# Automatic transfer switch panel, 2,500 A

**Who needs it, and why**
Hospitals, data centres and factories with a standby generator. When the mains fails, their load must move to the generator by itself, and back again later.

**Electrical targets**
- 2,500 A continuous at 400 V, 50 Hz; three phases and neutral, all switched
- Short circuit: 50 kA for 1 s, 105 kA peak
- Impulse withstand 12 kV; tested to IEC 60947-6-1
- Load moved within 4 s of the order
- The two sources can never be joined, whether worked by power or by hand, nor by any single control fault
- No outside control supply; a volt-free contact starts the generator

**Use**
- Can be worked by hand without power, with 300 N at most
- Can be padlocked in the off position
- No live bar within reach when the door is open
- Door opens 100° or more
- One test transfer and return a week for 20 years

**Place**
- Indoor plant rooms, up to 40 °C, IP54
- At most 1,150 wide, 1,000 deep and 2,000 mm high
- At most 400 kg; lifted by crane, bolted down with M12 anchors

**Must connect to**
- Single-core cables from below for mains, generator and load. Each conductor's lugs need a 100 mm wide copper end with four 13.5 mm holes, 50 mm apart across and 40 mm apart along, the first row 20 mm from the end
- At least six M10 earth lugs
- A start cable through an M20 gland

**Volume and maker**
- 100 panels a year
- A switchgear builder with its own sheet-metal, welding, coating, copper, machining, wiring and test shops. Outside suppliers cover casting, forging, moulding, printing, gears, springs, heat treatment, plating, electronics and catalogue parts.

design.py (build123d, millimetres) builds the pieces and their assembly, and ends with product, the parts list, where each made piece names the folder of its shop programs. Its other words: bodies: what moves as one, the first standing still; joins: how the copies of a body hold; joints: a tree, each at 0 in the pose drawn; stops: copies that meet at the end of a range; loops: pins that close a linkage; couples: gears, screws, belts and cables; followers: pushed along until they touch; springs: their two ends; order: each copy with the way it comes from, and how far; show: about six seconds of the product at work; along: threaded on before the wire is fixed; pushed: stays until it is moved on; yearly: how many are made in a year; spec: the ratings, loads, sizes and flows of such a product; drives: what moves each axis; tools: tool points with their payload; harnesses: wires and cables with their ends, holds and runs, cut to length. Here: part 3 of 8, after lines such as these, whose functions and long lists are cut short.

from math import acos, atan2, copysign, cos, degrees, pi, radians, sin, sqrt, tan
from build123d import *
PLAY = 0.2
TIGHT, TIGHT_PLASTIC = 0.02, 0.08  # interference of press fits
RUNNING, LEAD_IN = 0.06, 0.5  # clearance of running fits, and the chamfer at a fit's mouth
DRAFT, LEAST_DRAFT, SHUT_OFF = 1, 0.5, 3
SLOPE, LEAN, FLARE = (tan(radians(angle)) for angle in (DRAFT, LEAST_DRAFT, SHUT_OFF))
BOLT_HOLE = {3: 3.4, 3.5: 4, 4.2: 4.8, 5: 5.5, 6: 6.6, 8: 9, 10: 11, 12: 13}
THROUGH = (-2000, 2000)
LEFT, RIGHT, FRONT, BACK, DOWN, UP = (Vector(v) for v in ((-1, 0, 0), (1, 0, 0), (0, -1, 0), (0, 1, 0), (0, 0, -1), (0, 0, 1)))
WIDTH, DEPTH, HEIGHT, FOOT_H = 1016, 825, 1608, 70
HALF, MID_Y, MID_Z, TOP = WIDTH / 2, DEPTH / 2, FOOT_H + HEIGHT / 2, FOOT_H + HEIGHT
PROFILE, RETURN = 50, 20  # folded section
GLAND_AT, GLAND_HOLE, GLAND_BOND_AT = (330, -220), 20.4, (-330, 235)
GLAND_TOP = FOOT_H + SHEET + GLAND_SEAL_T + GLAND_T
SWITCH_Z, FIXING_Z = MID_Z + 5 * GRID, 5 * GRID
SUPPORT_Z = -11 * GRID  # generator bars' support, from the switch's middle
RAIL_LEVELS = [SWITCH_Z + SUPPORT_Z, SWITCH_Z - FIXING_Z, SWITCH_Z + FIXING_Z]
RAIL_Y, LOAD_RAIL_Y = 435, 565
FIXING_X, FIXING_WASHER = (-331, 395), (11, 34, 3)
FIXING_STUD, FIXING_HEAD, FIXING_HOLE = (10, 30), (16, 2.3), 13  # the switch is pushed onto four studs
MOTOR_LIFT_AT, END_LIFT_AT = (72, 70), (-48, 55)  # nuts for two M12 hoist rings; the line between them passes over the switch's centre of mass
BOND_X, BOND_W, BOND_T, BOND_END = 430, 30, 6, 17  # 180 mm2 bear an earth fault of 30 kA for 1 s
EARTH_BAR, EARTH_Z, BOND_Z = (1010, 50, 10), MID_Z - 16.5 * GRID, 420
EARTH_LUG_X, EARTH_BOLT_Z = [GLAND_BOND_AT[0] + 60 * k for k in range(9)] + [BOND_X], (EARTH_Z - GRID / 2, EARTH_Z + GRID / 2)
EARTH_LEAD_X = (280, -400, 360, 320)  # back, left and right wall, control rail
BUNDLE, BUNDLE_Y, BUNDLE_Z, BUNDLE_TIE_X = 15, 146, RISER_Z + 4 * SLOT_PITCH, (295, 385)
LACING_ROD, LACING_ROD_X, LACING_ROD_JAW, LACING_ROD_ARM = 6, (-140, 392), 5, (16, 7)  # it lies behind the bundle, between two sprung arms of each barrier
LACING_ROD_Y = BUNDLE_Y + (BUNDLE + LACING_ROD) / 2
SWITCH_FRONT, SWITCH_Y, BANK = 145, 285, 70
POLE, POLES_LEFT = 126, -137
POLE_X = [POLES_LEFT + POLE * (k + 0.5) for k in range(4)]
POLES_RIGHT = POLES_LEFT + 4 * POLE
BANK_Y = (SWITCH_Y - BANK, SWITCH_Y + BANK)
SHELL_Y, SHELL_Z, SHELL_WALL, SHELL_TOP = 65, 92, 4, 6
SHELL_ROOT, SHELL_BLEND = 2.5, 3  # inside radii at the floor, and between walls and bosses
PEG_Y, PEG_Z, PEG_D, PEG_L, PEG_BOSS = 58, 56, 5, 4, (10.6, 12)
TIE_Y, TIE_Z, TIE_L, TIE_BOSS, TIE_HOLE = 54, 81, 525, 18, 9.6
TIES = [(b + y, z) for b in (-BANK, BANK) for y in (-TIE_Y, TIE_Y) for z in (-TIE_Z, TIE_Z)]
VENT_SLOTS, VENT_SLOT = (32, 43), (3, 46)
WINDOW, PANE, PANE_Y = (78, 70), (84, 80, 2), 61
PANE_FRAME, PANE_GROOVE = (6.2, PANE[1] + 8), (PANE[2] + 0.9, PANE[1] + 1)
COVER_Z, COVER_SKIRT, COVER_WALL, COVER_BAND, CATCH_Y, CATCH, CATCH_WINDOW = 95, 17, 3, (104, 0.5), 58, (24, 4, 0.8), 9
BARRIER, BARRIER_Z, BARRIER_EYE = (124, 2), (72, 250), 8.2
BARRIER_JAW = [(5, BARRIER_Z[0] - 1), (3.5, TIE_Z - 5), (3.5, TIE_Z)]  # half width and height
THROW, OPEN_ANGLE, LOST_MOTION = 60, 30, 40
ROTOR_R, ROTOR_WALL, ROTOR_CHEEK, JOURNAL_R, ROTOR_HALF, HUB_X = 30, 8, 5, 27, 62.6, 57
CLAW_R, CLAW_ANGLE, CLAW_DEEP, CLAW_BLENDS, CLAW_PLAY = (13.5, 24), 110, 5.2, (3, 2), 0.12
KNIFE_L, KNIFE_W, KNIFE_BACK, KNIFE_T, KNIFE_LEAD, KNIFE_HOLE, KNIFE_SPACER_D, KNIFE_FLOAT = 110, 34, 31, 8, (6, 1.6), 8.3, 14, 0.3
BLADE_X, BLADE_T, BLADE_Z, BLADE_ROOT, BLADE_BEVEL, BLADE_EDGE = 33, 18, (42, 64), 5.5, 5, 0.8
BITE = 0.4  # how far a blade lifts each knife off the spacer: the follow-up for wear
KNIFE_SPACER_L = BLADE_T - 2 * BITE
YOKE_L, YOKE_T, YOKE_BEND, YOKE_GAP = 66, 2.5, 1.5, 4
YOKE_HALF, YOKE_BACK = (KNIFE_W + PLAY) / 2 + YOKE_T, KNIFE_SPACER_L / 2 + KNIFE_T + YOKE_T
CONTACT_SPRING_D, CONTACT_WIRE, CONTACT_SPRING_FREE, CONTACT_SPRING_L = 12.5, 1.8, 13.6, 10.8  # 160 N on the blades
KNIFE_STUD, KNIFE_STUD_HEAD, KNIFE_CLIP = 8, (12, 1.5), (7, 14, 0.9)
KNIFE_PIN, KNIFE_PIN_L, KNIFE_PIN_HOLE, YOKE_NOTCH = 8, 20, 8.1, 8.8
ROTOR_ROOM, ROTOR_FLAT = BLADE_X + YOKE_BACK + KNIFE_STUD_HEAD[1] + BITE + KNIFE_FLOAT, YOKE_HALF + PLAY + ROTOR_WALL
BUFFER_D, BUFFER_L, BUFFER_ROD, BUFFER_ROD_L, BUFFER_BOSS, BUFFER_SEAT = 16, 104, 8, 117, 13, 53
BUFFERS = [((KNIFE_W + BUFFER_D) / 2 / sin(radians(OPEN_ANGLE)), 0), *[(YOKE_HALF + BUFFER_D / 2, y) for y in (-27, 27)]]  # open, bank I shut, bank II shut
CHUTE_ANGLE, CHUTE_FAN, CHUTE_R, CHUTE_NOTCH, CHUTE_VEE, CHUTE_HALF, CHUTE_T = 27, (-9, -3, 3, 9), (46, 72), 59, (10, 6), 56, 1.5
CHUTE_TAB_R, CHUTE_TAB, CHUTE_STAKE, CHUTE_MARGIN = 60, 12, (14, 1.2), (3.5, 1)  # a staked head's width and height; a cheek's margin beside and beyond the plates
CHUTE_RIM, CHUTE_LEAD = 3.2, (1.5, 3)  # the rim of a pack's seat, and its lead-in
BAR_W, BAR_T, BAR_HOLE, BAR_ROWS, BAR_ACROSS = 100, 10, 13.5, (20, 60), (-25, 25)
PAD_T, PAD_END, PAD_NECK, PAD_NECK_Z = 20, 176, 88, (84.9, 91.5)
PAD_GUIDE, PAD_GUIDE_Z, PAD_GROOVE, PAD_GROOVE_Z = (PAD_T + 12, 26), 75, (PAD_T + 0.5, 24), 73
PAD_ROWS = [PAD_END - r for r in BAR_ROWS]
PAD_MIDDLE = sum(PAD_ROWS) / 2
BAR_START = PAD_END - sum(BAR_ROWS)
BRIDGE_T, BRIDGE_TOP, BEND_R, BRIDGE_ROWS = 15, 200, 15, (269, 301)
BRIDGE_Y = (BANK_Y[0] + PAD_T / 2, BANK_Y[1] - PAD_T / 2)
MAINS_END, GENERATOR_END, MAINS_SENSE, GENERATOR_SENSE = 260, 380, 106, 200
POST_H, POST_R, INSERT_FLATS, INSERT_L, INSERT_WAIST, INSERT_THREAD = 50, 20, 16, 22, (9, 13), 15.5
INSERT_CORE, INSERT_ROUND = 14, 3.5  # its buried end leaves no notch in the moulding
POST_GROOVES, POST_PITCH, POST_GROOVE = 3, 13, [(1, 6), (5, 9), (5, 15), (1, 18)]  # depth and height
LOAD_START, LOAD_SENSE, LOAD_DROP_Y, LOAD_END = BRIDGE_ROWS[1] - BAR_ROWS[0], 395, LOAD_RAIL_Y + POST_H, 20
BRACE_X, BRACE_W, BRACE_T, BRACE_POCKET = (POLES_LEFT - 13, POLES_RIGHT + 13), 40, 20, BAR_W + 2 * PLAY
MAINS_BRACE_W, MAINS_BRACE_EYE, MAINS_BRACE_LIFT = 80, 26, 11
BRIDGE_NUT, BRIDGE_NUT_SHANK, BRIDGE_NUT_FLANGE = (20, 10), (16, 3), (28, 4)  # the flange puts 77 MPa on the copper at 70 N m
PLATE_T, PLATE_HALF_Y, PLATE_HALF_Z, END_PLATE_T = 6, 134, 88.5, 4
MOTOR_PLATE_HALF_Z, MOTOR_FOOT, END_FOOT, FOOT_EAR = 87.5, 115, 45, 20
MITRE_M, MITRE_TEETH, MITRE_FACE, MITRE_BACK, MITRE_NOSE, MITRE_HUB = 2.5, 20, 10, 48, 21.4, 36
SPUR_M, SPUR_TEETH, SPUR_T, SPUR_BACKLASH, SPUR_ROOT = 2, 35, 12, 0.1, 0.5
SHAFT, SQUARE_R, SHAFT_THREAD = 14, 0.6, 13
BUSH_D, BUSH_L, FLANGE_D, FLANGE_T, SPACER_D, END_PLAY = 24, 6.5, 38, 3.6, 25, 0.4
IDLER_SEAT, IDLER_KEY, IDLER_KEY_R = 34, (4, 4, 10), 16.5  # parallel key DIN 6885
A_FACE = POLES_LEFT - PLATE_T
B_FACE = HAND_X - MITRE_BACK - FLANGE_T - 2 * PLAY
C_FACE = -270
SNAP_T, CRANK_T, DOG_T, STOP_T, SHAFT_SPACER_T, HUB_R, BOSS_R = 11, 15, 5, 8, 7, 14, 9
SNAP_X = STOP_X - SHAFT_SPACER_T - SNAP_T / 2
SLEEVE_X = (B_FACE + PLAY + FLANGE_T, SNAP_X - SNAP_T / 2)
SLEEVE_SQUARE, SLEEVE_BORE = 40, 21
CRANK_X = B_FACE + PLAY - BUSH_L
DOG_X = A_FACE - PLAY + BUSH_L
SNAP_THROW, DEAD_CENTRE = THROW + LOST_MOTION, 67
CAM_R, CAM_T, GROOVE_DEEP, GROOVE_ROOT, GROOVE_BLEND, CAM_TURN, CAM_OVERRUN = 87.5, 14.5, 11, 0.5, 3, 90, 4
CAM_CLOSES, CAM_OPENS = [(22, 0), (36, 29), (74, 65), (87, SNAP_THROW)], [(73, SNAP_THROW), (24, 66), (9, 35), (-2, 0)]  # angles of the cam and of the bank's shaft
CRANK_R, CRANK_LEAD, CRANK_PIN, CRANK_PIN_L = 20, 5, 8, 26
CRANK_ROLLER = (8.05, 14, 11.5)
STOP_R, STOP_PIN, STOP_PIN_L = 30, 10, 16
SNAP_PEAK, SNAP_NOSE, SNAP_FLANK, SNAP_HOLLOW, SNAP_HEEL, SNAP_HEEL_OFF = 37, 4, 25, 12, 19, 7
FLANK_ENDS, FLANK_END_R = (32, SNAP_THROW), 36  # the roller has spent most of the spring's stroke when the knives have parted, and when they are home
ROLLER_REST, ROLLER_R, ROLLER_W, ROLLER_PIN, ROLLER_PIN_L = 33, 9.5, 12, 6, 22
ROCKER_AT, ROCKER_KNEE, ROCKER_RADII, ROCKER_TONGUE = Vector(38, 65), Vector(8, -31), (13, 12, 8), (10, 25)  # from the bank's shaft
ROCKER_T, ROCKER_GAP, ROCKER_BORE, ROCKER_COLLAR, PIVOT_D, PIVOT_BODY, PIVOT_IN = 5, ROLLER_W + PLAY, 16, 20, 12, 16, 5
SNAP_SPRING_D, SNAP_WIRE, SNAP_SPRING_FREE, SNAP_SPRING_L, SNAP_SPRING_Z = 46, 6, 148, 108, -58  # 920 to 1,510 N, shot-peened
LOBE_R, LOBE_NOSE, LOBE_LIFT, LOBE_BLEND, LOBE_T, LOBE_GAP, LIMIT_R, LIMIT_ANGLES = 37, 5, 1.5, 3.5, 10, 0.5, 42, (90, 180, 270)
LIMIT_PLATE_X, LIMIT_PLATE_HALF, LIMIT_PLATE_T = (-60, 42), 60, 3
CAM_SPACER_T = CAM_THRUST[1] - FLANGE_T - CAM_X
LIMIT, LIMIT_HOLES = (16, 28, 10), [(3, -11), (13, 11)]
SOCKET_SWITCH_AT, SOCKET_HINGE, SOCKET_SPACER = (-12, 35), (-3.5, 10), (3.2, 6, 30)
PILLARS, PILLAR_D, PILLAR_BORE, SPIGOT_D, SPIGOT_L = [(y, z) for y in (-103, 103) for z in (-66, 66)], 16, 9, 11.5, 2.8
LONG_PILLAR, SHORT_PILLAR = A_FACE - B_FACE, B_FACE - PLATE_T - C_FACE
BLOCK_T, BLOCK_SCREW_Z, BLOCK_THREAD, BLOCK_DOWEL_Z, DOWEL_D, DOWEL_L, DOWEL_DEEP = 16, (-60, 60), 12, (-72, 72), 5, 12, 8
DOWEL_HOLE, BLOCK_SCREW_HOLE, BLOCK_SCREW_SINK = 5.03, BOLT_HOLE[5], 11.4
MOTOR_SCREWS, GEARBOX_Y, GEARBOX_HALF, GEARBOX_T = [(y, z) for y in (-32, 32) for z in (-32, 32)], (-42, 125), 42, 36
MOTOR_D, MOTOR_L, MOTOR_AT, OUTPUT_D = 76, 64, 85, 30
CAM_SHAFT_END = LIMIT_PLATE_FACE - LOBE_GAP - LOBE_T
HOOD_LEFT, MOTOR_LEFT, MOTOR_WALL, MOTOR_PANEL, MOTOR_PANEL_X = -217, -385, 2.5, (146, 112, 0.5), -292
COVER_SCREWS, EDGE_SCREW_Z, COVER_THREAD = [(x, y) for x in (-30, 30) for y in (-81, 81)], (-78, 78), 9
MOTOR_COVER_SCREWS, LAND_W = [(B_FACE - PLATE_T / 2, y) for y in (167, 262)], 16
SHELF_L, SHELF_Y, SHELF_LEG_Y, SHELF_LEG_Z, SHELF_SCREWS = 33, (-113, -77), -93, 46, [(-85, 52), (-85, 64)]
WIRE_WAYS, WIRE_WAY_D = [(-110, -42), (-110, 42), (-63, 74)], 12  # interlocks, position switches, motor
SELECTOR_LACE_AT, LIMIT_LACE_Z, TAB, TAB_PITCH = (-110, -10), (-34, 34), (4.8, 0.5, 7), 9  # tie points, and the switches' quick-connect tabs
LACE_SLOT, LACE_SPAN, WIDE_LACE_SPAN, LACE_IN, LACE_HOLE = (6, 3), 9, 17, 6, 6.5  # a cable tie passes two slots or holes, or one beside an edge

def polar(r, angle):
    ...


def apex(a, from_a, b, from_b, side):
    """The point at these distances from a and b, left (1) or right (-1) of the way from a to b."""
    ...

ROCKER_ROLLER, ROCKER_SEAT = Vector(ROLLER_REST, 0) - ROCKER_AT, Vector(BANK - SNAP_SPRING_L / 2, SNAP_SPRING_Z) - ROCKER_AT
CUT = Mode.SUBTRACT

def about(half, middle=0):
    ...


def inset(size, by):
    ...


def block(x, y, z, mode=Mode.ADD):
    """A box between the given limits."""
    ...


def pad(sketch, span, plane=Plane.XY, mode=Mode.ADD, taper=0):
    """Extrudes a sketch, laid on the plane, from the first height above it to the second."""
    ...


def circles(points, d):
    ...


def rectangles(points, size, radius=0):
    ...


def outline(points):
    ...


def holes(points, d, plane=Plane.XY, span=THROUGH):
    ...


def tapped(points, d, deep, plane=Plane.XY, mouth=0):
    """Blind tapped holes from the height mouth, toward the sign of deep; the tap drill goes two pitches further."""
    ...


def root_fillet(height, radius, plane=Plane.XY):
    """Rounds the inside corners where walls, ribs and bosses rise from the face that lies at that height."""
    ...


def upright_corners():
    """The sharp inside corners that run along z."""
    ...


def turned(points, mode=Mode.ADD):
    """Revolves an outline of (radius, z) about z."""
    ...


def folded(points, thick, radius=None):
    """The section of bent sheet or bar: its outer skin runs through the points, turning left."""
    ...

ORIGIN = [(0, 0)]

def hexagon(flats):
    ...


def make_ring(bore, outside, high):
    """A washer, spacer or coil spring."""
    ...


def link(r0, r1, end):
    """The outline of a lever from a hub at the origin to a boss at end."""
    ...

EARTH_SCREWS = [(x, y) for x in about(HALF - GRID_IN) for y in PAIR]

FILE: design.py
def make_earth_bar():
    """In the cable room, over the back of the gland plate; bolted to patches of both rear uprights that are masked from the powder."""
    with BuildPart() as p:
        pad(rectangles(ORIGIN, EARTH_BAR), (0, EARTH_BAR[2]))
        holes(EARTH_SCREWS, BOLT_HOLE[8])
        holes([(x, 0) for x in EARTH_LUG_X], 10.5)  # lugs M10
        holes([(x, 0) for x in EARTH_LEAD_X], 6)
    return p.part


# The outer skin of each bond, as y and z in the cabinet
EARTH_Y = DEPTH - PROFILE - EARTH_BAR[2]
SWITCH_BOND = [(RAIL_Y - BOND_T, RAIL_LEVELS[1] + BOND_END), (RAIL_Y - BOND_T, BOND_Z), (EARTH_Y, BOND_Z), (EARTH_Y, EARTH_Z + BOND_END)]
GLAND_BOND = [(MID_Y + GLAND_BOND_AT[1] - BOND_END, GLAND_TOP), (EARTH_Y, GLAND_TOP), SWITCH_BOND[-1]]


def bond(skin):
    pad(folded(skin, BOND_T), about(BOND_W / 2), Plane.YZ)
    holes([(0, EARTH_Z)], BOLT_HOLE[10], Plane.XZ, about(BOND_T, -EARTH_Y))


def make_switch_bond():
    """From the earth bar forward, and up to the cross rails of the generator's bars and of the switch."""
    with BuildPart() as p:
        bond(SWITCH_BOND)
        holes([(0, z) for z in RAIL_LEVELS[:2]], BOLT_HOLE[10], Plane.XZ)
    return p.part


def make_gland_bond():
    with BuildPart() as p:
        bond(GLAND_BOND)
        holes([(0, MID_Y + GLAND_BOND_AT[1])], BOLT_HOLE[10])
    return p.part


# ------------------------------------------------------------------ Poles; x runs to the back, y up, z along the rotor

BOTH = (-1, 1)


def shell_outside():
    """The drafted body, with a rebate for the phase barrier above and below."""
    back = POLE / 2
    pad(rectangles(ORIGIN, (2 * SHELL_Y, 2 * SHELL_Z), 4), (0, back), taper=DRAFT)
    for s in BOTH:
        block(THROUGH, (s * (BARRIER_Z[0] - PLAY), s * (SHELL_Z + 1)), (back - BARRIER[1] / 2 - 0.1, back), CUT)


# Places, size, height from the parting, and draft of the openings for the terminals, the gas and the window
SHELL_OPENINGS = [([(0, y) for y in about(SHELL_Z - 2)], (PAD_GROOVE[0] + PAD_NECK * FLARE + PLAY, 16), PAD_NECK / 2 + PLAY, SHUT_OFF),
                  ([(s * x, y) for x in VENT_SLOTS for s in BOTH for y in about(SHELL_Z - 2)], (VENT_SLOT[0] + VENT_SLOT[1] / 2 * FLARE, 14), VENT_SLOT[1] / 2, SHUT_OFF),  # the slots taper
                  ([(-PANE_Y, 0)], (16, WINDOW[1] + WINDOW[0] * FLARE), WINDOW[0] / 2, SHUT_OFF)]


def chute_outline(grow=0):
    """Round the ends of a pack of arc plates, which fans out along y."""
    spread = radians(CHUTE_FAN[-1])
    rows = about((CHUTE_R[1] - CHUTE_R[0]) / 2 + CHUTE_MARGIN[1] + grow, sum(CHUTE_R) / 2)
    with BuildSketch() as s:
        Polygon(*[(way * (y * tan(spread) + (CHUTE_MARGIN[0] + grow) / cos(spread)), y) for way in BOTH for y in rows[::way]], align=None)
        fillet(s.vertices(), 1 + grow)
    return s.sketch

def make_pole_shell():
    """Half a pole chamber, parted on z = 0; turned over, it is the other half."""
    back = POLE / 2
    floor = back - SHELL_WALL
    ties = [(x, y) for x in about(TIE_Y) for y in about(TIE_Z)]
    with BuildPart() as p:
        shell_outside()
        pad(rectangles(ORIGIN, (2 * (SHELL_Y - SHELL_WALL), 2 * (SHELL_Z - SHELL_TOP)), 3), (0, floor), mode=CUT, taper=DRAFT)
        # Tie rod bosses, peg bosses and window frame, blended into the walls and the floor
        pad(circles(ties, TIE_BOSS), (floor, 0), taper=DRAFT)
        pad(rectangles([(x, y) for x in about(PEG_Y) for y in about(PEG_Z)], PEG_BOSS, 2), (floor, 0), taper=LEAST_DRAFT)
        pad(rectangles([(1 - PANE_Y, 0)], PANE_FRAME, 1), (floor, 0), taper=LEAST_DRAFT)
        fillet(upright_corners(), SHELL_BLEND)
        root_fillet(floor, SHELL_ROOT)
        # Seats of the arc packs, each with a lead-in that gathers the pack as the shells close
        for seat in (Plane.XY.rotated((0, 0, s * CHUTE_ANGLE + end)) for s in BOTH for end in (0, 180)):
            pad(chute_outline(CHUTE_RIM), (floor, BUFFER_SEAT), seat, taper=DRAFT)
            pad(chute_outline(PLAY), (BUFFER_SEAT + CHUTE_LEAD[1], floor), seat, CUT, LEAST_DRAFT)
            pad(chute_outline(PLAY + CHUTE_LEAD[0]), (BUFFER_SEAT, BUFFER_SEAT + CHUTE_LEAD[1]), seat, CUT, degrees(atan2(*CHUTE_LEAD)))
        # Bearing hub, and the terminal guides, which stand between the seats' rims
        pad(circles(ORIGIN, 2 * ROTOR_R + 8), (floor, HUB_X), taper=DRAFT)
        pad(rectangles([(0, y) for y in about(PAD_GUIDE_Z)], PAD_GUIDE), (floor, PAD_NECK / 2), taper=DRAFT)
        pad(rectangles([(0, y) for y in about(PAD_GROOVE_Z)], PAD_GROOVE), (PAD_NECK / 2 - 1, BAR_W / 2 + PLAY), mode=CUT, taper=LEAST_DRAFT)
        # Two pegs, and the sockets for the other half's
        pad(circles([(x, PEG_Z) for x in about(PEG_Y)], PEG_D - 0.15), (0, -PEG_L), taper=3)
        pad(circles([(x, -PEG_Z) for x in about(PEG_Y)], PEG_D), (0, PEG_L + 1), mode=CUT, taper=3)
        # Sockets for the buffers' rods
        pad(circles(BUFFERS, BUFFER_BOSS), (floor, BUFFER_SEAT), taper=DRAFT)
        pad(circles(BUFFERS, BUFFER_ROD + PLAY), (BUFFER_SEAT, floor), mode=CUT, taper=LEAST_DRAFT)
        # Catches for the cover
        for s in BOTH:
            pad(outline([(-CATCH_Y - 1.8, s * SHELL_Z - s), (-CATCH_Y - 1.8, s * SHELL_Z), (0.3 - CATCH_Y, s * (SHELL_Z + CATCH[2])), (1.8 - CATCH_Y, s * (SHELL_Z + CATCH[2])), (1.8 - CATCH_Y, s * SHELL_Z - s)]), (0, CATCH[0] / 2 - 0.3), taper=DRAFT)
        # Openings: rotor, tie rods, terminals, gas vents, window with its groove
        pad(circles(ORIGIN, 2 * (JOURNAL_R + PLAY)), (HUB_X, back), mode=CUT, taper=LEAST_DRAFT)
        pad(circles(ties, TIE_HOLE), (0, back), mode=CUT, taper=LEAST_DRAFT)
        for places, size, high, taper in SHELL_OPENINGS:
            pad(rectangles(places, size), (0, high), mode=CUT, taper=taper)
        pad(rectangles([(-PANE_Y, 0)], PANE_GROOVE), (0, PANE[0] / 2 + PLAY), mode=CUT, taper=LEAST_DRAFT)
    return p.part


def make_pole_pane():
    with BuildPart() as p:
        pad(rectangles(ORIGIN, PANE, 1), about(PANE[2] / 2))
    return p.part


def terminal_outline():
    with BuildSketch() as s:
        with Locations((0, (BLADE_Z[1] + PAD_END) / 2)):
            Rectangle(BAR_W, PAD_END - BLADE_Z[1])
        with Locations(*[(x, sum(BLADE_Z) / 2) for x in about(BLADE_X)]):
            Rectangle(BLADE_T, BLADE_Z[1] - BLADE_Z[0])
        fillet(s.vertices().group_by(Axis.Y)[1].sort_by(Axis.X)[1:-1], BLADE_ROOT)
    return s.sketch


def terminal_notches():
    with BuildSketch() as s, Locations(*[(x, sum(PAD_NECK_Z) / 2) for x in about(BAR_W / 2)]):
        SlotCenterToCenter(BAR_W - PAD_NECK, PAD_NECK_Z[1] - PAD_NECK_Z[0])
    return s.sketch


PAD_HOLES = [(x, z) for x in (0, *BAR_ACROSS) for z in PAD_ROWS]
PAD_THREADS, PAD_BORES = PAD_HOLES[:2], PAD_HOLES[2:]


def make_terminal():
    """Fixed contact and pad in one: x across the pole, z from the rotor's axis; the shells' walls lie in its notches. Bar end 100."""
    with BuildPart() as p:
        pad(terminal_outline(), about(PAD_T / 2), Plane.XZ)
        chamfer(p.faces().filter_by(Axis.Y).edges(), BLADE_EDGE)
        pad(terminal_notches(), THROUGH, Plane.XZ, CUT)
        for y in about(PAD_T / 2):
            pad(outline([(y, BLADE_Z[0]), (y, BLADE_Z[0] + BLADE_BEVEL), (y - copysign(BLADE_BEVEL, y), BLADE_Z[0])]), THROUGH, Plane.YZ, CUT)
        holes(PAD_BORES, BAR_HOLE, Plane.XZ)
        holes(PAD_THREADS, 12, Plane.XZ)  # for the mains brace
    return p.part


ROTOR_COLLAR, ROTOR_END = HUB_X - 0.3, POLE - ROTOR_HALF + CLAW_DEEP - 0.4


def claw(angle, play=0):
    """A hub with two wings along x, each so many degrees wide."""
    hub, tip = CLAW_R
    with BuildSketch() as s:
        Circle(tip)
        with PolarLocations(0, 2):
            Polygon((0, 0), polar(3 * tip, angle / 2), polar(3 * tip, 180 - angle / 2), align=None, mode=CUT)
        Circle(hub)
        for r, blend in zip(CLAW_R, CLAW_BLENDS):
            fillet([s.vertices().sort_by_distance(polar(way * r, a))[0] for way in BOTH for a in about(angle / 2)], blend)
        if play:
            offset(amount=-play)
    return s.sketch


def make_rotor(drilled=True):
    """Two pairs of knives lie along x in its window and centre themselves on their blades; its claw drives the next pole's rotor.
    The pocket's floor stays whole between the live studs and the drive."""
    flare = ROTOR_R * LEAN
    with BuildPart() as p:
        pad(circles(ORIGIN, 2 * ROTOR_R), about(ROTOR_COLLAR))
        for s in BOTH:
            pad(circles(ORIGIN, 2 * JOURNAL_R), (s * ROTOR_COLLAR, s * ROTOR_HALF), taper=LEAST_DRAFT)
            pad(rectangles(ORIGIN, (2 * (YOKE_HALF + PLAY + flare), 2 * (ROTOR_ROOM + flare)), 3), (s * ROTOR_R, 0), Plane.YZ, CUT, LEAST_DRAFT)
            pad(rectangles([(y, 0) for y in about(ROTOR_FLAT + ROTOR_WALL)], (2 * ROTOR_WALL, 2 * (ROTOR_COLLAR - ROTOR_CHEEK)), 3), (s * ROTOR_R, 0), Plane.YZ, CUT, LEAST_DRAFT)
        pad(claw(CLAW_ANGLE, CLAW_PLAY), (ROTOR_HALF, ROTOR_END), taper=LEAST_DRAFT)
        pad(claw(CLAW_ANGLE), (-ROTOR_HALF, CLAW_DEEP - ROTOR_HALF), mode=CUT, taper=LEAST_DRAFT)
        if drilled:
            holes([(0, z) for z in about(BLADE_X)], KNIFE_PIN_HOLE, Plane.XZ, (0, ROTOR_R))
    return p.part


KNIFE_SECTION = [(s * width / 2, z) for s in BOTH for width, z in ((KNIFE_W - 2 * KNIFE_LEAD[0], 0), (KNIFE_W, KNIFE_LEAD[1]), (KNIFE_BACK, KNIFE_T))[::s]]


def make_knife():
    """Its contact face is z = 0, with a lead-in of 15 degrees along both edges. Knives and blades are built in with contact grease: a bank drags with 25 N m."""
    with BuildPart() as p:
        pad(outline(KNIFE_SECTION), about(KNIFE_L / 2), Plane.YZ)
        holes(ORIGIN, KNIFE_HOLE)
    return p.part


def make_knife_yoke():
    """A steel channel round a knife's back. A short circuit's field draws the two of a pair together with some 500 N, against the contacts' blow-off; the air gaps keep them cool at 2,500 A."""
    lip = YOKE_BACK + BITE - YOKE_GAP / 2
    with BuildPart() as p:
        pad(folded([(-YOKE_HALF, lip), (-YOKE_HALF, 0), (YOKE_HALF, 0), (YOKE_HALF, lip)], YOKE_T, YOKE_BEND), about(YOKE_L / 2), Plane.YZ)
        holes(ORIGIN, KNIFE_HOLE)
        block(about(YOKE_NOTCH / 2), THROUGH, about(YOKE_NOTCH / 2, YOKE_BACK), CUT)
    return p.part


def make_knife_spacer():
    """Keeps an open pair of knives apart, closer than the blade is thick."""
    return make_ring(KNIFE_HOLE, KNIFE_SPACER_D, KNIFE_SPACER_L)


def make_contact_spring():
    return make_ring(CONTACT_SPRING_D - 2 * CONTACT_WIRE, CONTACT_SPRING_D, CONTACT_SPRING_L)


def clip_pin(d, head, clip, seat, tail=1.5):
    """The outline of a pin from its head's underside; its E-clip lies on the groove's far wall and shows its near face at seat."""
    r, g, near, far = d / 2, clip[0] / 2, seat - 0.05, seat + clip[2]
    return [(0, -head[1]), (head[0] / 2, -head[1]), (head[0] / 2, 0), (r, 0), (r, near), (g, near), (g, far), (r, far), (r, far + tail - LEAD_IN), (r - LEAD_IN, far + tail), (0, far + tail)]


KNIFE_STUD_OUTLINE = clip_pin(KNIFE_STUD, KNIFE_STUD_HEAD, KNIFE_CLIP, 2 * YOKE_BACK + CONTACT_SPRING_L)


def make_knife_stud():
    """Holds a pair of knives, its yokes and its spring together as a unit, so that the spring presses both knives alike."""
    with BuildPart() as p:
        turned(KNIFE_STUD_OUTLINE)
    return p.part


def make_knife_pin():
    """Bonded in the rotor's wall, it stands in the yokes' notches."""
    with BuildPart() as p:
        pad(circles(ORIGIN, KNIFE_PIN), (0, KNIFE_PIN_L))
    return p.part


def make_buffer_rod():
    """With its rubber sleeve it stops the flying knives."""
    with BuildPart() as p:
        pad(circles(ORIGIN, BUFFER_ROD), about(BUFFER_ROD_L / 2))
    return p.part


def make_arc_plate(staked=True):
    """A splitter plate; y is the distance from the rotor's axis. A tab at each end passes through a cheek, and is spread over it."""
    notch, tab_end = (BLADE_T + 2 * KNIFE_T + 3, 2 * (CHUTE_NOTCH - CHUTE_R[0])), CHUTE_HALF + CHUTE_T
    wide, high = CHUTE_STAKE if staked else (CHUTE_TAB, CHUTE_STAKE[0] * CHUTE_STAKE[1] / CHUTE_TAB)
    with BuildPart() as p:
        block(about(CHUTE_HALF), CHUTE_R, about(CHUTE_T / 2))
        block(about(tab_end), about(CHUTE_TAB / 2, CHUTE_TAB_R), about(CHUTE_T / 2))
        pad(rectangles([(x, CHUTE_TAB_R) for x in about(tab_end + high / 2)], (high, wide)), about(CHUTE_T / 2))
        pad(rectangles([(x, CHUTE_R[0]) for x in about(BLADE_X)], notch, 1), THROUGH, mode=CUT)
        for x in about(BLADE_X):
            pad(outline([(x - CHUTE_VEE[0], CHUTE_NOTCH - 1), (x + CHUTE_VEE[0], CHUTE_NOTCH - 1), (x, CHUTE_NOTCH + CHUTE_VEE[1])]), THROUGH, mode=CUT)
    return p.part


def make_arc_cheek():
    """Two of them make four arc plates a rigid pack."""
    with BuildPart() as p:
        pad(chute_outline(), about(CHUTE_T / 2))
        pad(rectangles([Rot(0, 0, a) * Pos(0, CHUTE_TAB_R) for a in CHUTE_FAN], inset((CHUTE_T, CHUTE_TAB), -0.05)), THROUGH, mode=CUT)
    return p.part


def skirts(width, inside, start):
    """The two flaps of a front cover that reach back over the switch."""
    pad(rectangles([(0, y) for y in about((COVER_Z + inside) / 2)], (width, COVER_Z - inside)), (-start, -COVER_SKIRT), taper=LEAST_DRAFT)


WINDOW_DEEP = BANK_Y[0] - SHELL_Y - SWITCH_FRONT
CATCH_BACK = SWITCH_FRONT - BANK_Y[0] + CATCH_Y - CATCH[1] / 2
CATCH_Z = (CATCH_BACK, CATCH_BACK + CATCH_WINDOW)


def make_pole_cover():
    """z is out of the switch's front."""
    with BuildPart() as p:
        pad(rectangles(ORIGIN, (POLE - 2 * PLAY, 2 * COVER_Z)), (-COVER_WALL, 0), taper=DRAFT)
        chamfer(p.edges().group_by(Axis.Z)[-1], 0.8)
        skirts(POLE - 4, SHELL_Z, COVER_WALL)
        pad(rectangles(ORIGIN, inset(WINDOW, -2), 4), (-COVER_WALL, -WINDOW_DEEP), taper=DRAFT)
        root_fillet(-COVER_WALL, 0.8)
        pad(rectangles(ORIGIN, WINDOW, 2), (0, -WINDOW_DEEP), mode=CUT, taper=DRAFT)
        block(about(CATCH[0] / 2), THROUGH, CATCH_Z, CUT)
        block(THROUGH, about(COVER_BAND[0] / 2), (-COVER_BAND[1], 0), CUT)
    return p.part


def barrier(end):
    """Slides in between two poles of a bank, and snaps over its tie rods."""
    pad(rectangles([(0, (BARRIER_Z[0] + end) / 2)], (BARRIER[0], end - BARRIER_Z[0]), 2), about(BARRIER[1] / 2))
    for s in BOTH:
        x = s * TIE_Y
        pad(outline([(x + way * half, z) for way in BOTH for half, z in BARRIER_JAW[::way]]), THROUGH, mode=CUT)
        holes([(x, TIE_Z)], BARRIER_EYE)
        block(about(1, x + 2 * s), (TIE_Z, SHELL_Z), THROUGH, CUT)


def make_phase_barrier():
    with BuildPart() as p:
        barrier(BARRIER_Z[1])
    return p.part


def make_mains_barrier():
    """The mains brace passes through its window, and the lacing rod snaps into its front edge; x runs to the front, y down."""
    with BuildPart() as p:
        barrier(MAINS_END)
        block((BAR_T + LEAD_IN - PAD_T / 2, -PAD_T / 2 - BRACE_T - MAINS_BRACE_LIFT - LEAD_IN), about(MAINS_BRACE_W / 2 + LEAD_IN, PAD_MIDDLE), THROUGH, CUT)
        x, y = BANK_Y[0] - LACING_ROD_Y, SWITCH_Z - BUNDLE_Z
        holes([(x, y)], LACING_ROD)
        block((x, BARRIER[0]), about(LACING_ROD_JAW / 2, y), THROUGH, CUT)
        pad(rectangles([(x, slit) for slit in about(LACING_ROD_ARM[1], y)], (2 * LACING_ROD_ARM[0], 2)), THROUGH, mode=CUT)
    return p.part


# ------------------------------------------------------------------ Bars; x across the pole, y as in the cabinet, z from the switch's middle


def bar_end(rows):
    return [(x, r) for x in BAR_ACROSS for r in rows]


def make_bridge():
    with BuildPart() as p:
        pad(folded([(BRIDGE_Y[1], BAR_START), (BRIDGE_Y[1], BRIDGE_TOP), (BRIDGE_Y[0], BRIDGE_TOP), (BRIDGE_Y[0], BAR_START)], BRIDGE_T, BEND_R), about(BAR_W / 2), Plane.YZ)
        holes(PAD_HOLES, BAR_HOLE, Plane.XZ)
        holes([(x, y) for x in (*BAR_ACROSS, 0) for y in BRIDGE_ROWS], BAR_HOLE)
        # Seats of the clinch nuts inside it
        holes(bar_end(PAD_ROWS), BRIDGE_NUT_SHANK[0], Plane.XZ)
        holes(bar_end(BRIDGE_ROWS[1:]), BRIDGE_NUT_SHANK[0])
    return p.part


def source_bar(end, sense):
    block(about(BAR_W / 2), (0, BAR_T), (-end, -BAR_START))
    holes(bar_end([-z for z in PAD_ROWS] + [r - end for r in BAR_ROWS]), BAR_HOLE, Plane.XZ)
    holes([(0, -sense)], 5, Plane.XZ)


def make_mains_bar():
    with BuildPart() as p:
        source_bar(MAINS_END, MAINS_SENSE)
    return p.part


def make_generator_bar():
    with BuildPart() as p:
        source_bar(GENERATOR_END, GENERATOR_SENSE)
        holes([(0, SUPPORT_Z)], BOLT_HOLE[10], Plane.XZ)
    return p.part


def load_bar(layer):
    back, top = LOAD_DROP_Y + (layer + 1) * BAR_T, BRIDGE_TOP + (layer + 1) * BAR_T
    pad(folded([(back, LOAD_END), (back, top), (LOAD_START, top)], BAR_T, BEND_R + layer * BAR_T), about(BAR_W / 2), Plane.YZ)
    holes(bar_end(BRIDGE_ROWS[1:]), BAR_HOLE)
    holes([(0, FIXING_Z)], BOLT_HOLE[10], Plane.XZ)
    holes(bar_end([LOAD_END + r for r in BAR_ROWS]), BAR_HOLE, Plane.XZ)


def make_inner_load_bar():
    with BuildPart() as p:
        load_bar(0)
    return p.part


def make_outer_load_bar():
    with BuildPart() as p:
        load_bar(1)
        holes([(0, LOAD_SENSE)], 5)
    return p.part


def comb(width):
    """A web with a pocket for each pole; z = 0 lies on the copper."""
    block(BRACE_X, about(width / 2), (-BAR_T, BRACE_T))
    pad(rectangles([(x, 0) for x in POLE_X], (BRACE_POCKET, width)), (-BAR_T, 0), mode=CUT)


def make_bar_brace():
    """A comb over the four bars, which takes a short circuit's side forces off the posts."""
    with BuildPart() as p:
        comb(BRACE_W)
        holes([(x, 0) for x in POLE_X], BOLT_HOLE[10])
    return p.part


BRACE_HOLES = [(x, z - PAD_MIDDLE) for x in POLE_X for z in PAD_ROWS]


def make_mains_brace():
    """A comb over the four mains terminals from behind, with two bolts in each, so that a short circuit's side forces and their moments cancel outside the pole shells; its eyes clear the bolts' heads."""
    with BuildPart() as p:
        comb(MAINS_BRACE_W)
        holes(BRACE_HOLES, BOLT_HOLE[12])
        holes([(x + dx, z) for x, z in BRACE_HOLES for dx in BAR_ACROSS], MAINS_BRACE_EYE)
    return p.part


def insert_body():
    """A hexagon against turning, with a waist against pulling out, and a round end."""
    with BuildPart() as p:
        pad(circles(ORIGIN, INSERT_CORE), (0, INSERT_L))
        fillet(p.edges().sort_by(Axis.Z)[-1], INSERT_ROUND)
        for span in ((0, INSERT_WAIST[0]), (INSERT_WAIST[1], INSERT_L - INSERT_ROUND)):
            pad(hexagon(INSERT_FLATS), span)
    return p.part


def make_post_insert():
    with BuildPart() as p:
        add(insert_body())
        tapped(ORIGIN, 10, INSERT_THREAD)
    return p.part


POST_ENDS = (Plane.XY, Plane((0, 0, POST_H), x_dir=RIGHT, z_dir=DOWN))


def make_post_insulator():
    ribs = [(POST_R - deep, z + k * POST_PITCH) for k in range(POST_GROOVES) for deep, z in POST_GROOVE]
    with BuildPart() as p:
        turned([(0, 0), (POST_R - 0.5, 0), *ribs, (POST_R - 0.5, POST_H), (0, POST_H)])
        for end in POST_ENDS:
            add(end * insert_body(), mode=CUT)
    return p.part


# ------------------------------------------------------------------ Mechanism; x runs to the back from the cam shaft, y up, z to the right

ROTOR_AXES, PIVOTS = [(-BANK, 0), (BANK, 0)], [(x, ROCKER_AT.Y) for x in about(BANK - ROCKER_AT.X)]
BLOCK_SCREWS, BLOCK_DOWELS = ([(BLOCK_T / 2 - PLATE_HALF_Y, z) for z in heights] for heights in (BLOCK_SCREW_Z, BLOCK_DOWEL_Z))
EDGE_HOLES = [(z, PLATE_T / 2) for z in EDGE_SCREW_Z]


def side_plate(outer):
    """A plate of the mechanism, with the countersinks for the front block in its outer face."""
    pad(rectangles(ORIGIN, (2 * PLATE_HALF_Y, 2 * PLATE_HALF_Z), 3), (0, PLATE_T))
    holes(ROTOR_AXES, BUSH_D)
    holes(PIVOTS, PIVOT_D)
    holes(BLOCK_DOWELS, DOWEL_HOLE)
    with Locations(outer), Locations(*[outer.to_local_coords(Vector(x, y, outer.origin.Z)) for x, y in BLOCK_SCREWS]):
        CounterSinkHole(BLOCK_SCREW_HOLE / 2, BLOCK_SCREW_SINK / 2, PLATE_T, 90)


def motor_cover_top(x):
    return SHELL_Z - (HOOD_LEFT - x) * SLOPE


LAND_TOP = round(motor_cover_top(B_FACE - PLATE_T) - MOTOR_WALL, 1)
LAND_HOLES = [(y - SWITCH_Y, PLATE_T / 2) for _, y in MOTOR_COVER_SCREWS]
SOCKET_SWITCH_SCREWS = [Vector(ROTOR_AXES[0]) + SOCKET_SWITCH_AT + at for at in LIMIT_HOLES]


def make_pole_plate():
    """Next to the poles; the ends of its two arc slots stop the banks' shafts."""
    swing = SNAP_THROW - degrees(PLAY / STOP_R)
    with BuildPart() as p:
        side_plate(Plane.XY.offset(PLATE_T))
        holes(TIES + PILLARS, 8)
        holes(SOCKET_SWITCH_SCREWS, 3)
        with BuildSketch():
            for x, angle in ((-BANK, 0), (BANK, 180)):
                with BuildLine(mode=Mode.PRIVATE) as path:
                    CenterArc((x, 0), STOP_R, angle - swing / 2, swing)
                SlotArc(path.edge(), STOP_PIN + 2 * PLAY)
        extrude(amount=PLATE_T, mode=CUT)
    return p.part


def make_middle_plate():
    with BuildPart() as p:
        side_plate(Plane((0, 0, 0), z_dir=DOWN))
        holes(ORIGIN, BUSH_D)
        holes(PILLARS, SPIGOT_D)
        holes(WIRE_WAYS[:1], WIRE_WAY_D)
        # The motor cover is screwed to lands on both edges, the hood to the back
        for s in BOTH:
            pad(rectangles(LAND_HOLES, (LAND_W, PLATE_T)), (s * PLATE_HALF_Z, s * LAND_TOP), Plane.XZ)
            tapped(LAND_HOLES, 3, -s * COVER_THREAD, Plane.XZ, s * LAND_TOP)
        tapped(EDGE_HOLES, 3, -COVER_THREAD, Plane.YZ, PLATE_HALF_Y)
    return p.part


def footed_plate(thick, half, way, foot, bolt):
    """An end plate whose back edge is folded into a foot for the cross rails; way is the side it points to."""
    back, radius = RAIL_Y - SWITCH_Y, thick + 2
    skin = 0 if way > 0 else thick
    path = [(-PLATE_HALF_Y, skin), (back, skin), (back, skin + way * foot)]
    pad(folded(path[::way], thick, radius), about(half), Plane.XZ)
    ears = (skin + way * (thick + radius + 6), skin + way * min(foot, abs(bolt - skin) + FOOT_EAR))
    block((back - thick, back), about(FIXING_Z + FOOT_EAR), ears)
    holes([(y, bolt) for y in about(FIXING_Z)], FIXING_HOLE, Plane.YZ)


LIMIT_PLACES = [Rot(0, 0, a) * Pos(LIMIT_R, 0) for a in LIMIT_ANGLES]
LIMIT_SCREWS = [(place * Pos(at)).position for place in LIMIT_PLACES for at in LIMIT_HOLES]


def make_motor_plate():
    with BuildPart() as p:
        footed_plate(PLATE_T, MOTOR_PLATE_HALF_Z, -1, MOTOR_FOOT, FIXING_X[0] - C_FACE + PLATE_T)
        holes(ORIGIN, BUSH_D)
        holes(PILLARS, SPIGOT_D)
        holes(MOTOR_SCREWS, 6)
        holes([MOTOR_LIFT_AT], BOLT_HOLE[12])
        holes(WIRE_WAYS, WIRE_WAY_D)
        holes(SHELF_SCREWS, 3)
        holes([(y, SELECTOR_LACE_AT[1]) for y in about(LACE_HOLE, SELECTOR_LACE_AT[0])], LACE_HOLE)
    return p.part


def make_limit_plate():
    """Carries the position switches on the gearbox's outer face, where they are reached with the motor cover off; z = 0 is their seat."""
    with BuildPart() as p:
        block(LIMIT_PLATE_X, about(LIMIT_PLATE_HALF), (-LIMIT_PLATE_T, 0))
        fillet(p.edges().filter_by(Axis.Z), 10)
        holes(ORIGIN, OUTPUT_D + 2)
        holes(MOTOR_SCREWS, BOLT_HOLE[6])
        holes(LIMIT_SCREWS, 3)
        pad(rectangles([(LIMIT_PLATE_X[0] + LACE_IN, z) for z in LIMIT_LACE_Z], LACE_SLOT[::-1], 1), THROUGH, mode=CUT)
    return p.part


def make_end_plate():
    with BuildPart() as p:
        footed_plate(END_PLATE_T, PLATE_HALF_Z, 1, END_FOOT, FIXING_X[1] - POLES_RIGHT)
        holes(TIES, BOLT_HOLE[8])
        holes(ROTOR_AXES, 2 * JOURNAL_R + 2)
        holes([END_LIFT_AT], BOLT_HOLE[12])
    return p.part


def spigot(z, way):
    """A pillar's end that stands in a plate's reamed hole."""
    r, end = (SPIGOT_D - RUNNING) / 2, z + way * SPIGOT_L
    return [(PILLAR_D / 2, z), (r, z), (r, end - way * LEAD_IN), (r - LEAD_IN, end), (PILLAR_BORE / 2, end)][::way]


def make_long_pillar():
    with BuildPart() as p:
        turned([*spigot(0, -1), (PILLAR_D / 2, LONG_PILLAR), (PILLAR_BORE / 2, LONG_PILLAR)])
    return p.part


def make_short_pillar():
    with BuildPart() as p:
        turned([*spigot(0, -1), *spigot(SHORT_PILLAR, 1)])
    return p.part


def square_size(tight):
    return SHAFT + (-0.03 if tight else RUNNING)


def square_hole(tight=False):
    """Broached, for the 14 mm square shafts."""
    pad(rectangles(ORIGIN, (square_size(tight),) * 2, SQUARE_R), THROUGH, mode=CUT)


def square_shaft(length):
    pad(rectangles(ORIGIN, (SHAFT, SHAFT)), (0, length))
    chamfer(edges(), LEAD_IN)


def make_rotor_shaft():
    with BuildPart() as p:
        square_shaft(DOG_X + DOG_T - CRANK_X + CRANK_T)
    return p.part


def make_cam_shaft():
    with BuildPart() as p:
        square_shaft(SLEEVE_X[0] + SPUR_T - CAM_SHAFT_END)
        tapped(ORIGIN, 6, SHAFT_THREAD)
    return p.part


def make_drive_dog():
    """Narrower than the rotor's pocket by the lost motion: the knives stay home while the spring is charged."""
    with BuildPart() as p:
        pad(claw(CLAW_ANGLE - LOST_MOTION, RUNNING), about(DOG_T / 2), Plane.XY.rotated((0, 0, OPEN_ANGLE - LOST_MOTION / 2)))
        square_hole(True)
    return p.part


BUSH_R = (BUSH_D - RUNNING) / 2
JOURNAL_OUTLINE = [(0, -FLANGE_T), (FLANGE_D / 2, -FLANGE_T), (FLANGE_D / 2, 0), (BUSH_R, 0), (BUSH_R, BUSH_L - LEAD_IN), (BUSH_R - LEAD_IN, BUSH_L), (0, BUSH_L)]

SLEEVE_SEAT, SLEEVE_L = MITRE_BACK - MITRE_NOSE + 2 * PLAY, SLEEVE_X[1] - SLEEVE_X[0]
SLEEVE_OUTLINE = [(0, 0), (BUSH_R - LEAD_IN, 0), (BUSH_R, LEAD_IN), (BUSH_R, SLEEVE_SEAT), (HUB_R, SLEEVE_SEAT), (HUB_R, SLEEVE_L), (0, SLEEVE_L)]


def make_journal():
    """A bronze journal on a square shaft; z = 0 is its thrust face."""
    with BuildPart() as p:
        turned(JOURNAL_OUTLINE)
        square_hole()
    return p.part


def make_shaft_spacer():
    with BuildPart() as p:
        pad(circles(ORIGIN, SPACER_D), (0, SHAFT_SPACER_T))
        square_hole()
    return p.part


def make_cam_spacer():
    with BuildPart() as p:
        pad(circles(ORIGIN, SPACER_D), (0, CAM_SPACER_T))
        square_hole()
    return p.part


def make_shaft_sleeve():
    """Spaces the snap cam; on the front shaft the idler gears turn on it. Its far end is bored clear of the shaft."""
    with BuildPart() as p:
        turned(SLEEVE_OUTLINE)
        square_hole()
        holes(ORIGIN, SLEEVE_BORE, span=(SLEEVE_SQUARE, SLEEVE_L))
    return p.part


STOP_AT, CRANK_AT = polar(STOP_R, -SNAP_THROW / 2), polar(CRANK_R, CRANK_LEAD)


def make_stop_arm():
    with BuildPart() as p:
        pad(link(HUB_R, BOSS_R, STOP_AT), about(STOP_T / 2))
        square_hole()
        holes([STOP_AT], STOP_PIN - TIGHT)
    return p.part


def make_snap_cam():
    """Once its nose has passed the sprung roller, one flank throws the knives shut with 44 to 58 N m, and the other draws them out with 42 to 49; the heel then holds the shaft open."""
    nose, hub = polar(SNAP_PEAK - SNAP_NOSE, -DEAD_CENTRE), HUB_R + 1
    opening, closing = (apex(nose, SNAP_FLANK - SNAP_NOSE, polar(FLANK_END_R, -angle), SNAP_FLANK + ROLLER_R, s) for angle, s in zip(FLANK_ENDS, (1, -1)))
    heel = apex(Vector(), SNAP_HEEL_OFF, Vector(ROLLER_REST, 0), SNAP_HEEL + ROLLER_R, -1)
    hollow = apex(opening, SNAP_FLANK + SNAP_HOLLOW, heel, SNAP_HEEL + SNAP_HOLLOW, -1)
    arcs = [(closing, SNAP_FLANK), (nose, SNAP_NOSE), (opening, SNAP_FLANK), (hollow, -SNAP_HOLLOW), (heel, SNAP_HEEL)]
    first, last = (centre.normalized().rotate(Axis.Z, s * degrees(acos((hub - r) / centre.length))) for (centre, r), s in zip(arcs[::4], BOTH))
    ends = [closing + first * SNAP_FLANK, *[a + (b - a) * (ra / (ra - rb)) for (a, ra), (b, rb) in zip(arcs, arcs[1:])], heel + last * SNAP_HEEL]
    with BuildPart() as p:
        with BuildSketch():
            with BuildLine():
                Line(first * hub, ends[0])
                for start, end, (_, r) in zip(ends, ends[1:], arcs):
                    RadiusArc(start, end, -r)
                Line(ends[-1], last * hub)
                RadiusArc(last * hub, first * hub, -hub)
            make_face()
        extrude(amount=SNAP_T / 2, both=True)
        square_hole()
    return p.part


def make_rocker_cheek():
    """The origin is its pivot. Two of them carry a roller, with the snap cam between them, and their tongues stand in the spring's end."""
    hub, waist, knee = ROCKER_RADII
    bend, (seat, level, _) = ROCKER_KNEE - ROCKER_AT, ROCKER_SEAT
    with BuildPart() as p:
        pad(link(hub, waist, ROCKER_ROLLER), about(ROCKER_T / 2))
        pad(link(waist, knee, bend - ROCKER_ROLLER), about(ROCKER_T / 2), Plane(ROCKER_ROLLER))
        block((bend.X - knee, seat), (level - SNAP_SPRING_D / 2, bend.Y), about(ROCKER_T / 2))
        pad(rectangles([ROCKER_SEAT], (2 * ROCKER_TONGUE[0], ROCKER_TONGUE[1]), 5), about(ROCKER_T / 2))
        holes(ORIGIN, ROCKER_BORE)
        holes([ROCKER_ROLLER], ROLLER_PIN - TIGHT)
    return p.part


ROCKER_HALF, ROCKER_TAIL = ROCKER_GAP / 2 + ROCKER_T, A_FACE - PLAY - SNAP_X
ROCKER_SEAT_R, PIVOT_R = (ROCKER_BORE + 2 * TIGHT) / 2, (PIVOT_D - RUNNING) / 2
# Each end, from its tip to the shoulder
ROCKER_HUB_ENDS = [[(ROCKER_SEAT_R - LEAD_IN, -ROCKER_HALF), (ROCKER_SEAT_R, LEAD_IN - ROCKER_HALF), (ROCKER_SEAT_R, -ROCKER_GAP / 2)],
                   [(ROCKER_SEAT_R - LEAD_IN, ROCKER_TAIL), (ROCKER_SEAT_R - LEAD_IN, ROCKER_HALF + LEAD_IN), (ROCKER_SEAT_R, ROCKER_HALF), (ROCKER_SEAT_R, ROCKER_GAP / 2)]]
PIVOT_ENDS = [[(PIVOT_R - LEAD_IN, tip), (PIVOT_R, tip - copysign(LEAD_IN, tip)), (PIVOT_R, shoulder)]
              for tip, shoulder in ((-PIVOT_IN, 0), (LONG_PILLAR + PIVOT_IN, SNAP_X - ROCKER_HALF - PLAY - B_FACE))]


def shouldered(ends, d):
    low, high = ([(0, end[0][1]), *end, (d / 2, end[-1][1])] for end in ends)
    turned(low + high[::-1])


def make_rocker_hub():
    """A cheek is pressed on against each side of its collar."""
    with BuildPart() as p:
        shouldered(ROCKER_HUB_ENDS, ROCKER_COLLAR)
        holes(ORIGIN, PIVOT_D)
    return p.part


def make_rocker_pivot():
    """Stands in the middle plate, whose face is z = 0, and in the pole plate."""
    with BuildPart() as p:
        shouldered(PIVOT_ENDS, PIVOT_BODY)
    return p.part


def make_snap_spring():
    """While the mechanism is built, a draw bolt between the cheeks holds it at this length."""
    return make_ring(SNAP_SPRING_D - 2 * SNAP_WIRE, SNAP_SPRING_D, SNAP_SPRING_L)


def make_cam_crank():
    with BuildPart() as p:
        pad(link(HUB_R + 1, BOSS_R, CRANK_AT), about(CRANK_T / 2))
        square_hole(True)
        holes([CRANK_AT], CRANK_PIN - TIGHT)
    return p.part


def make_crank_roller():
    """Greased, like the journals, pivots and gears; the groove's floor keeps it on its pin."""
    return make_ring(*CRANK_ROLLER)


def crank_pin(turn, angle):
    """Where bank I's crank pin lies on the cam, when that and the bank's shaft have turned so far."""
    return (Vector(-BANK, 0) + polar(CRANK_R, CRANK_LEAD + angle)).rotate(Axis.Z, turn)


GROOVE_R = CRANK_ROLLER[1] / 2 + 0.15


def cam_groove():
    """Each ramp charges the spring; past dead centre the crank flies across the groove's width. The ramp goes on at up to 3.2 to 1, so that the motor helps knives that stick."""
    with BuildSketch() as s:
        with BuildLine():
            for ramp, after in ((CAM_CLOSES, CAM_OPENS), (CAM_OPENS, CAM_CLOSES)):
                for start, end in zip(ramp, ramp[1:]):
                    ThreePointArc(crank_pin(*start), crank_pin(*[(a + b) / 2 for a, b in zip(start, end)]), crank_pin(*end))
                Line(crank_pin(*ramp[-1]), crank_pin(*after[0]))
        make_face()
        offset(amount=GROOVE_R)
        for angle, turns in ((0, (-CAM_TURN, CAM_CLOSES[0][0])), (SNAP_THROW, (CAM_OPENS[0][0], CAM_TURN + CAM_OVERRUN))):
            with BuildLine(mode=Mode.PRIVATE) as dwell:
                ThreePointArc(*[crank_pin(turn, angle) for turn in (turns[0], sum(turns) / 2, turns[1])])
            SlotArc(dwell.edge(), 2 * GROOVE_R)
        fillet([corner for corner in s.vertices() if is_sharp(corner, s.edges())], GROOVE_BLEND)
        split(bisect_by=Plane.YZ, keep=Keep.BOTTOM)
        mirror(about=Plane.YZ)
    return s.sketch


def is_sharp(corner, rim):
    a, b = (edge % end for edge in rim for end in (0, 1) if (edge @ end - Vector(corner)).length < 0.001)
    return a.cross(b).length > 0.05


def make_cam():
    """One groove for both cranks. While either runs out along its ramp the other is held on the dwell, so only one source can be shut."""
    groove = cam_groove()
    with BuildPart() as p:
        pad(circles(ORIGIN, 2 * CAM_R), (-CAM_T, 0))
        pad(groove, (-GROOVE_DEEP, 0), mode=CUT)
        root_fillet(-GROOVE_DEEP, GROOVE_ROOT)
        square_hole(True)
    return p.part


def make_switch_lobe():
    """Its narrow nose trips a position switch 4 degrees early, which the motor coasts."""
    nose = Vector(LOBE_NOSE - LOBE_R - LOBE_LIFT, 0)
    with BuildPart() as p:
        with BuildSketch():
            with BuildLine():
                blends = [apex(Vector(), LOBE_R + LOBE_BLEND, nose, LOBE_NOSE + LOBE_BLEND, s) for s in BOTH]
                feet, flanks = ([centre + (blend - centre).normalized() * r for blend in blends] for centre, r in ((Vector(), LOBE_R), (nose, LOBE_NOSE)))
                ThreePointArc(feet[0], (LOBE_R, 0), feet[1])
                ThreePointArc(flanks[0], (-LOBE_R - LOBE_LIFT, 0), flanks[1])
                for s, foot, end in zip(BOTH, feet, flanks):
                    RadiusArc(foot, end, -s * LOBE_BLEND)
            make_face()
        extrude(amount=LOBE_T)
        square_hole()
    return p.part


def flank(teeth, module, r, backlash):
    """Half the angle that an involute tooth takes at radius r."""
    pitch, involute = teeth * module / 2, lambda a: tan(a) - a
    base = pitch * cos(radians(20))
    return degrees((pi * module / 2 - backlash) / (2 * pitch) + involute(radians(20)) - involute(acos(min(1, base / r))))


def spur_teeth():
    pitch = SPUR_M * SPUR_TEETH / 2
    radii = (pitch - 1.25 * SPUR_M, pitch, pitch + SPUR_M)
    with BuildSketch() as s:
        with BuildLine():
            for k in range(SPUR_TEETH):
                rise, fall, after = ([polar(r, (k + n) * 360 / SPUR_TEETH + side * flank(SPUR_TEETH, SPUR_M, r, SPUR_BACKLASH)) for r in radii] for n, side in ((0, -1), (0, 1), (1, -1)))
                ThreePointArc(*rise)
                RadiusArc(rise[2], fall[2], -radii[2])
                ThreePointArc(*fall[::-1])
                RadiusArc(fall[0], after[0], -radii[0])
        make_face()
        fillet(s.vertices().filter_by(lambda corner: Vector(corner).length < pitch), SPUR_ROOT)
    return s.sketch


KEYWAY_END = IDLER_KEY_R + IDLER_KEY[0] / 2 + 0.3


def make_idler_gear():
    """Keyed on the mitre gear's hub, between its shoulder and the journal's flange."""
    r = IDLER_SEAT / 2
    with BuildPart() as p:
        pad(spur_teeth(), (0, SPUR_T))
        turned([(0, 0), (r, 0), (r, SPUR_T - LEAD_IN), (r + LEAD_IN, SPUR_T), (0, SPUR_T)], CUT)
        block((0, KEYWAY_END), about(IDLER_KEY[1] / 2), THROUGH, CUT)
    return p.part


def make_cam_gear():
    with BuildPart() as p:
        pad(spur_teeth(), (0, SPUR_T))
        square_hole(True)
    return p.part
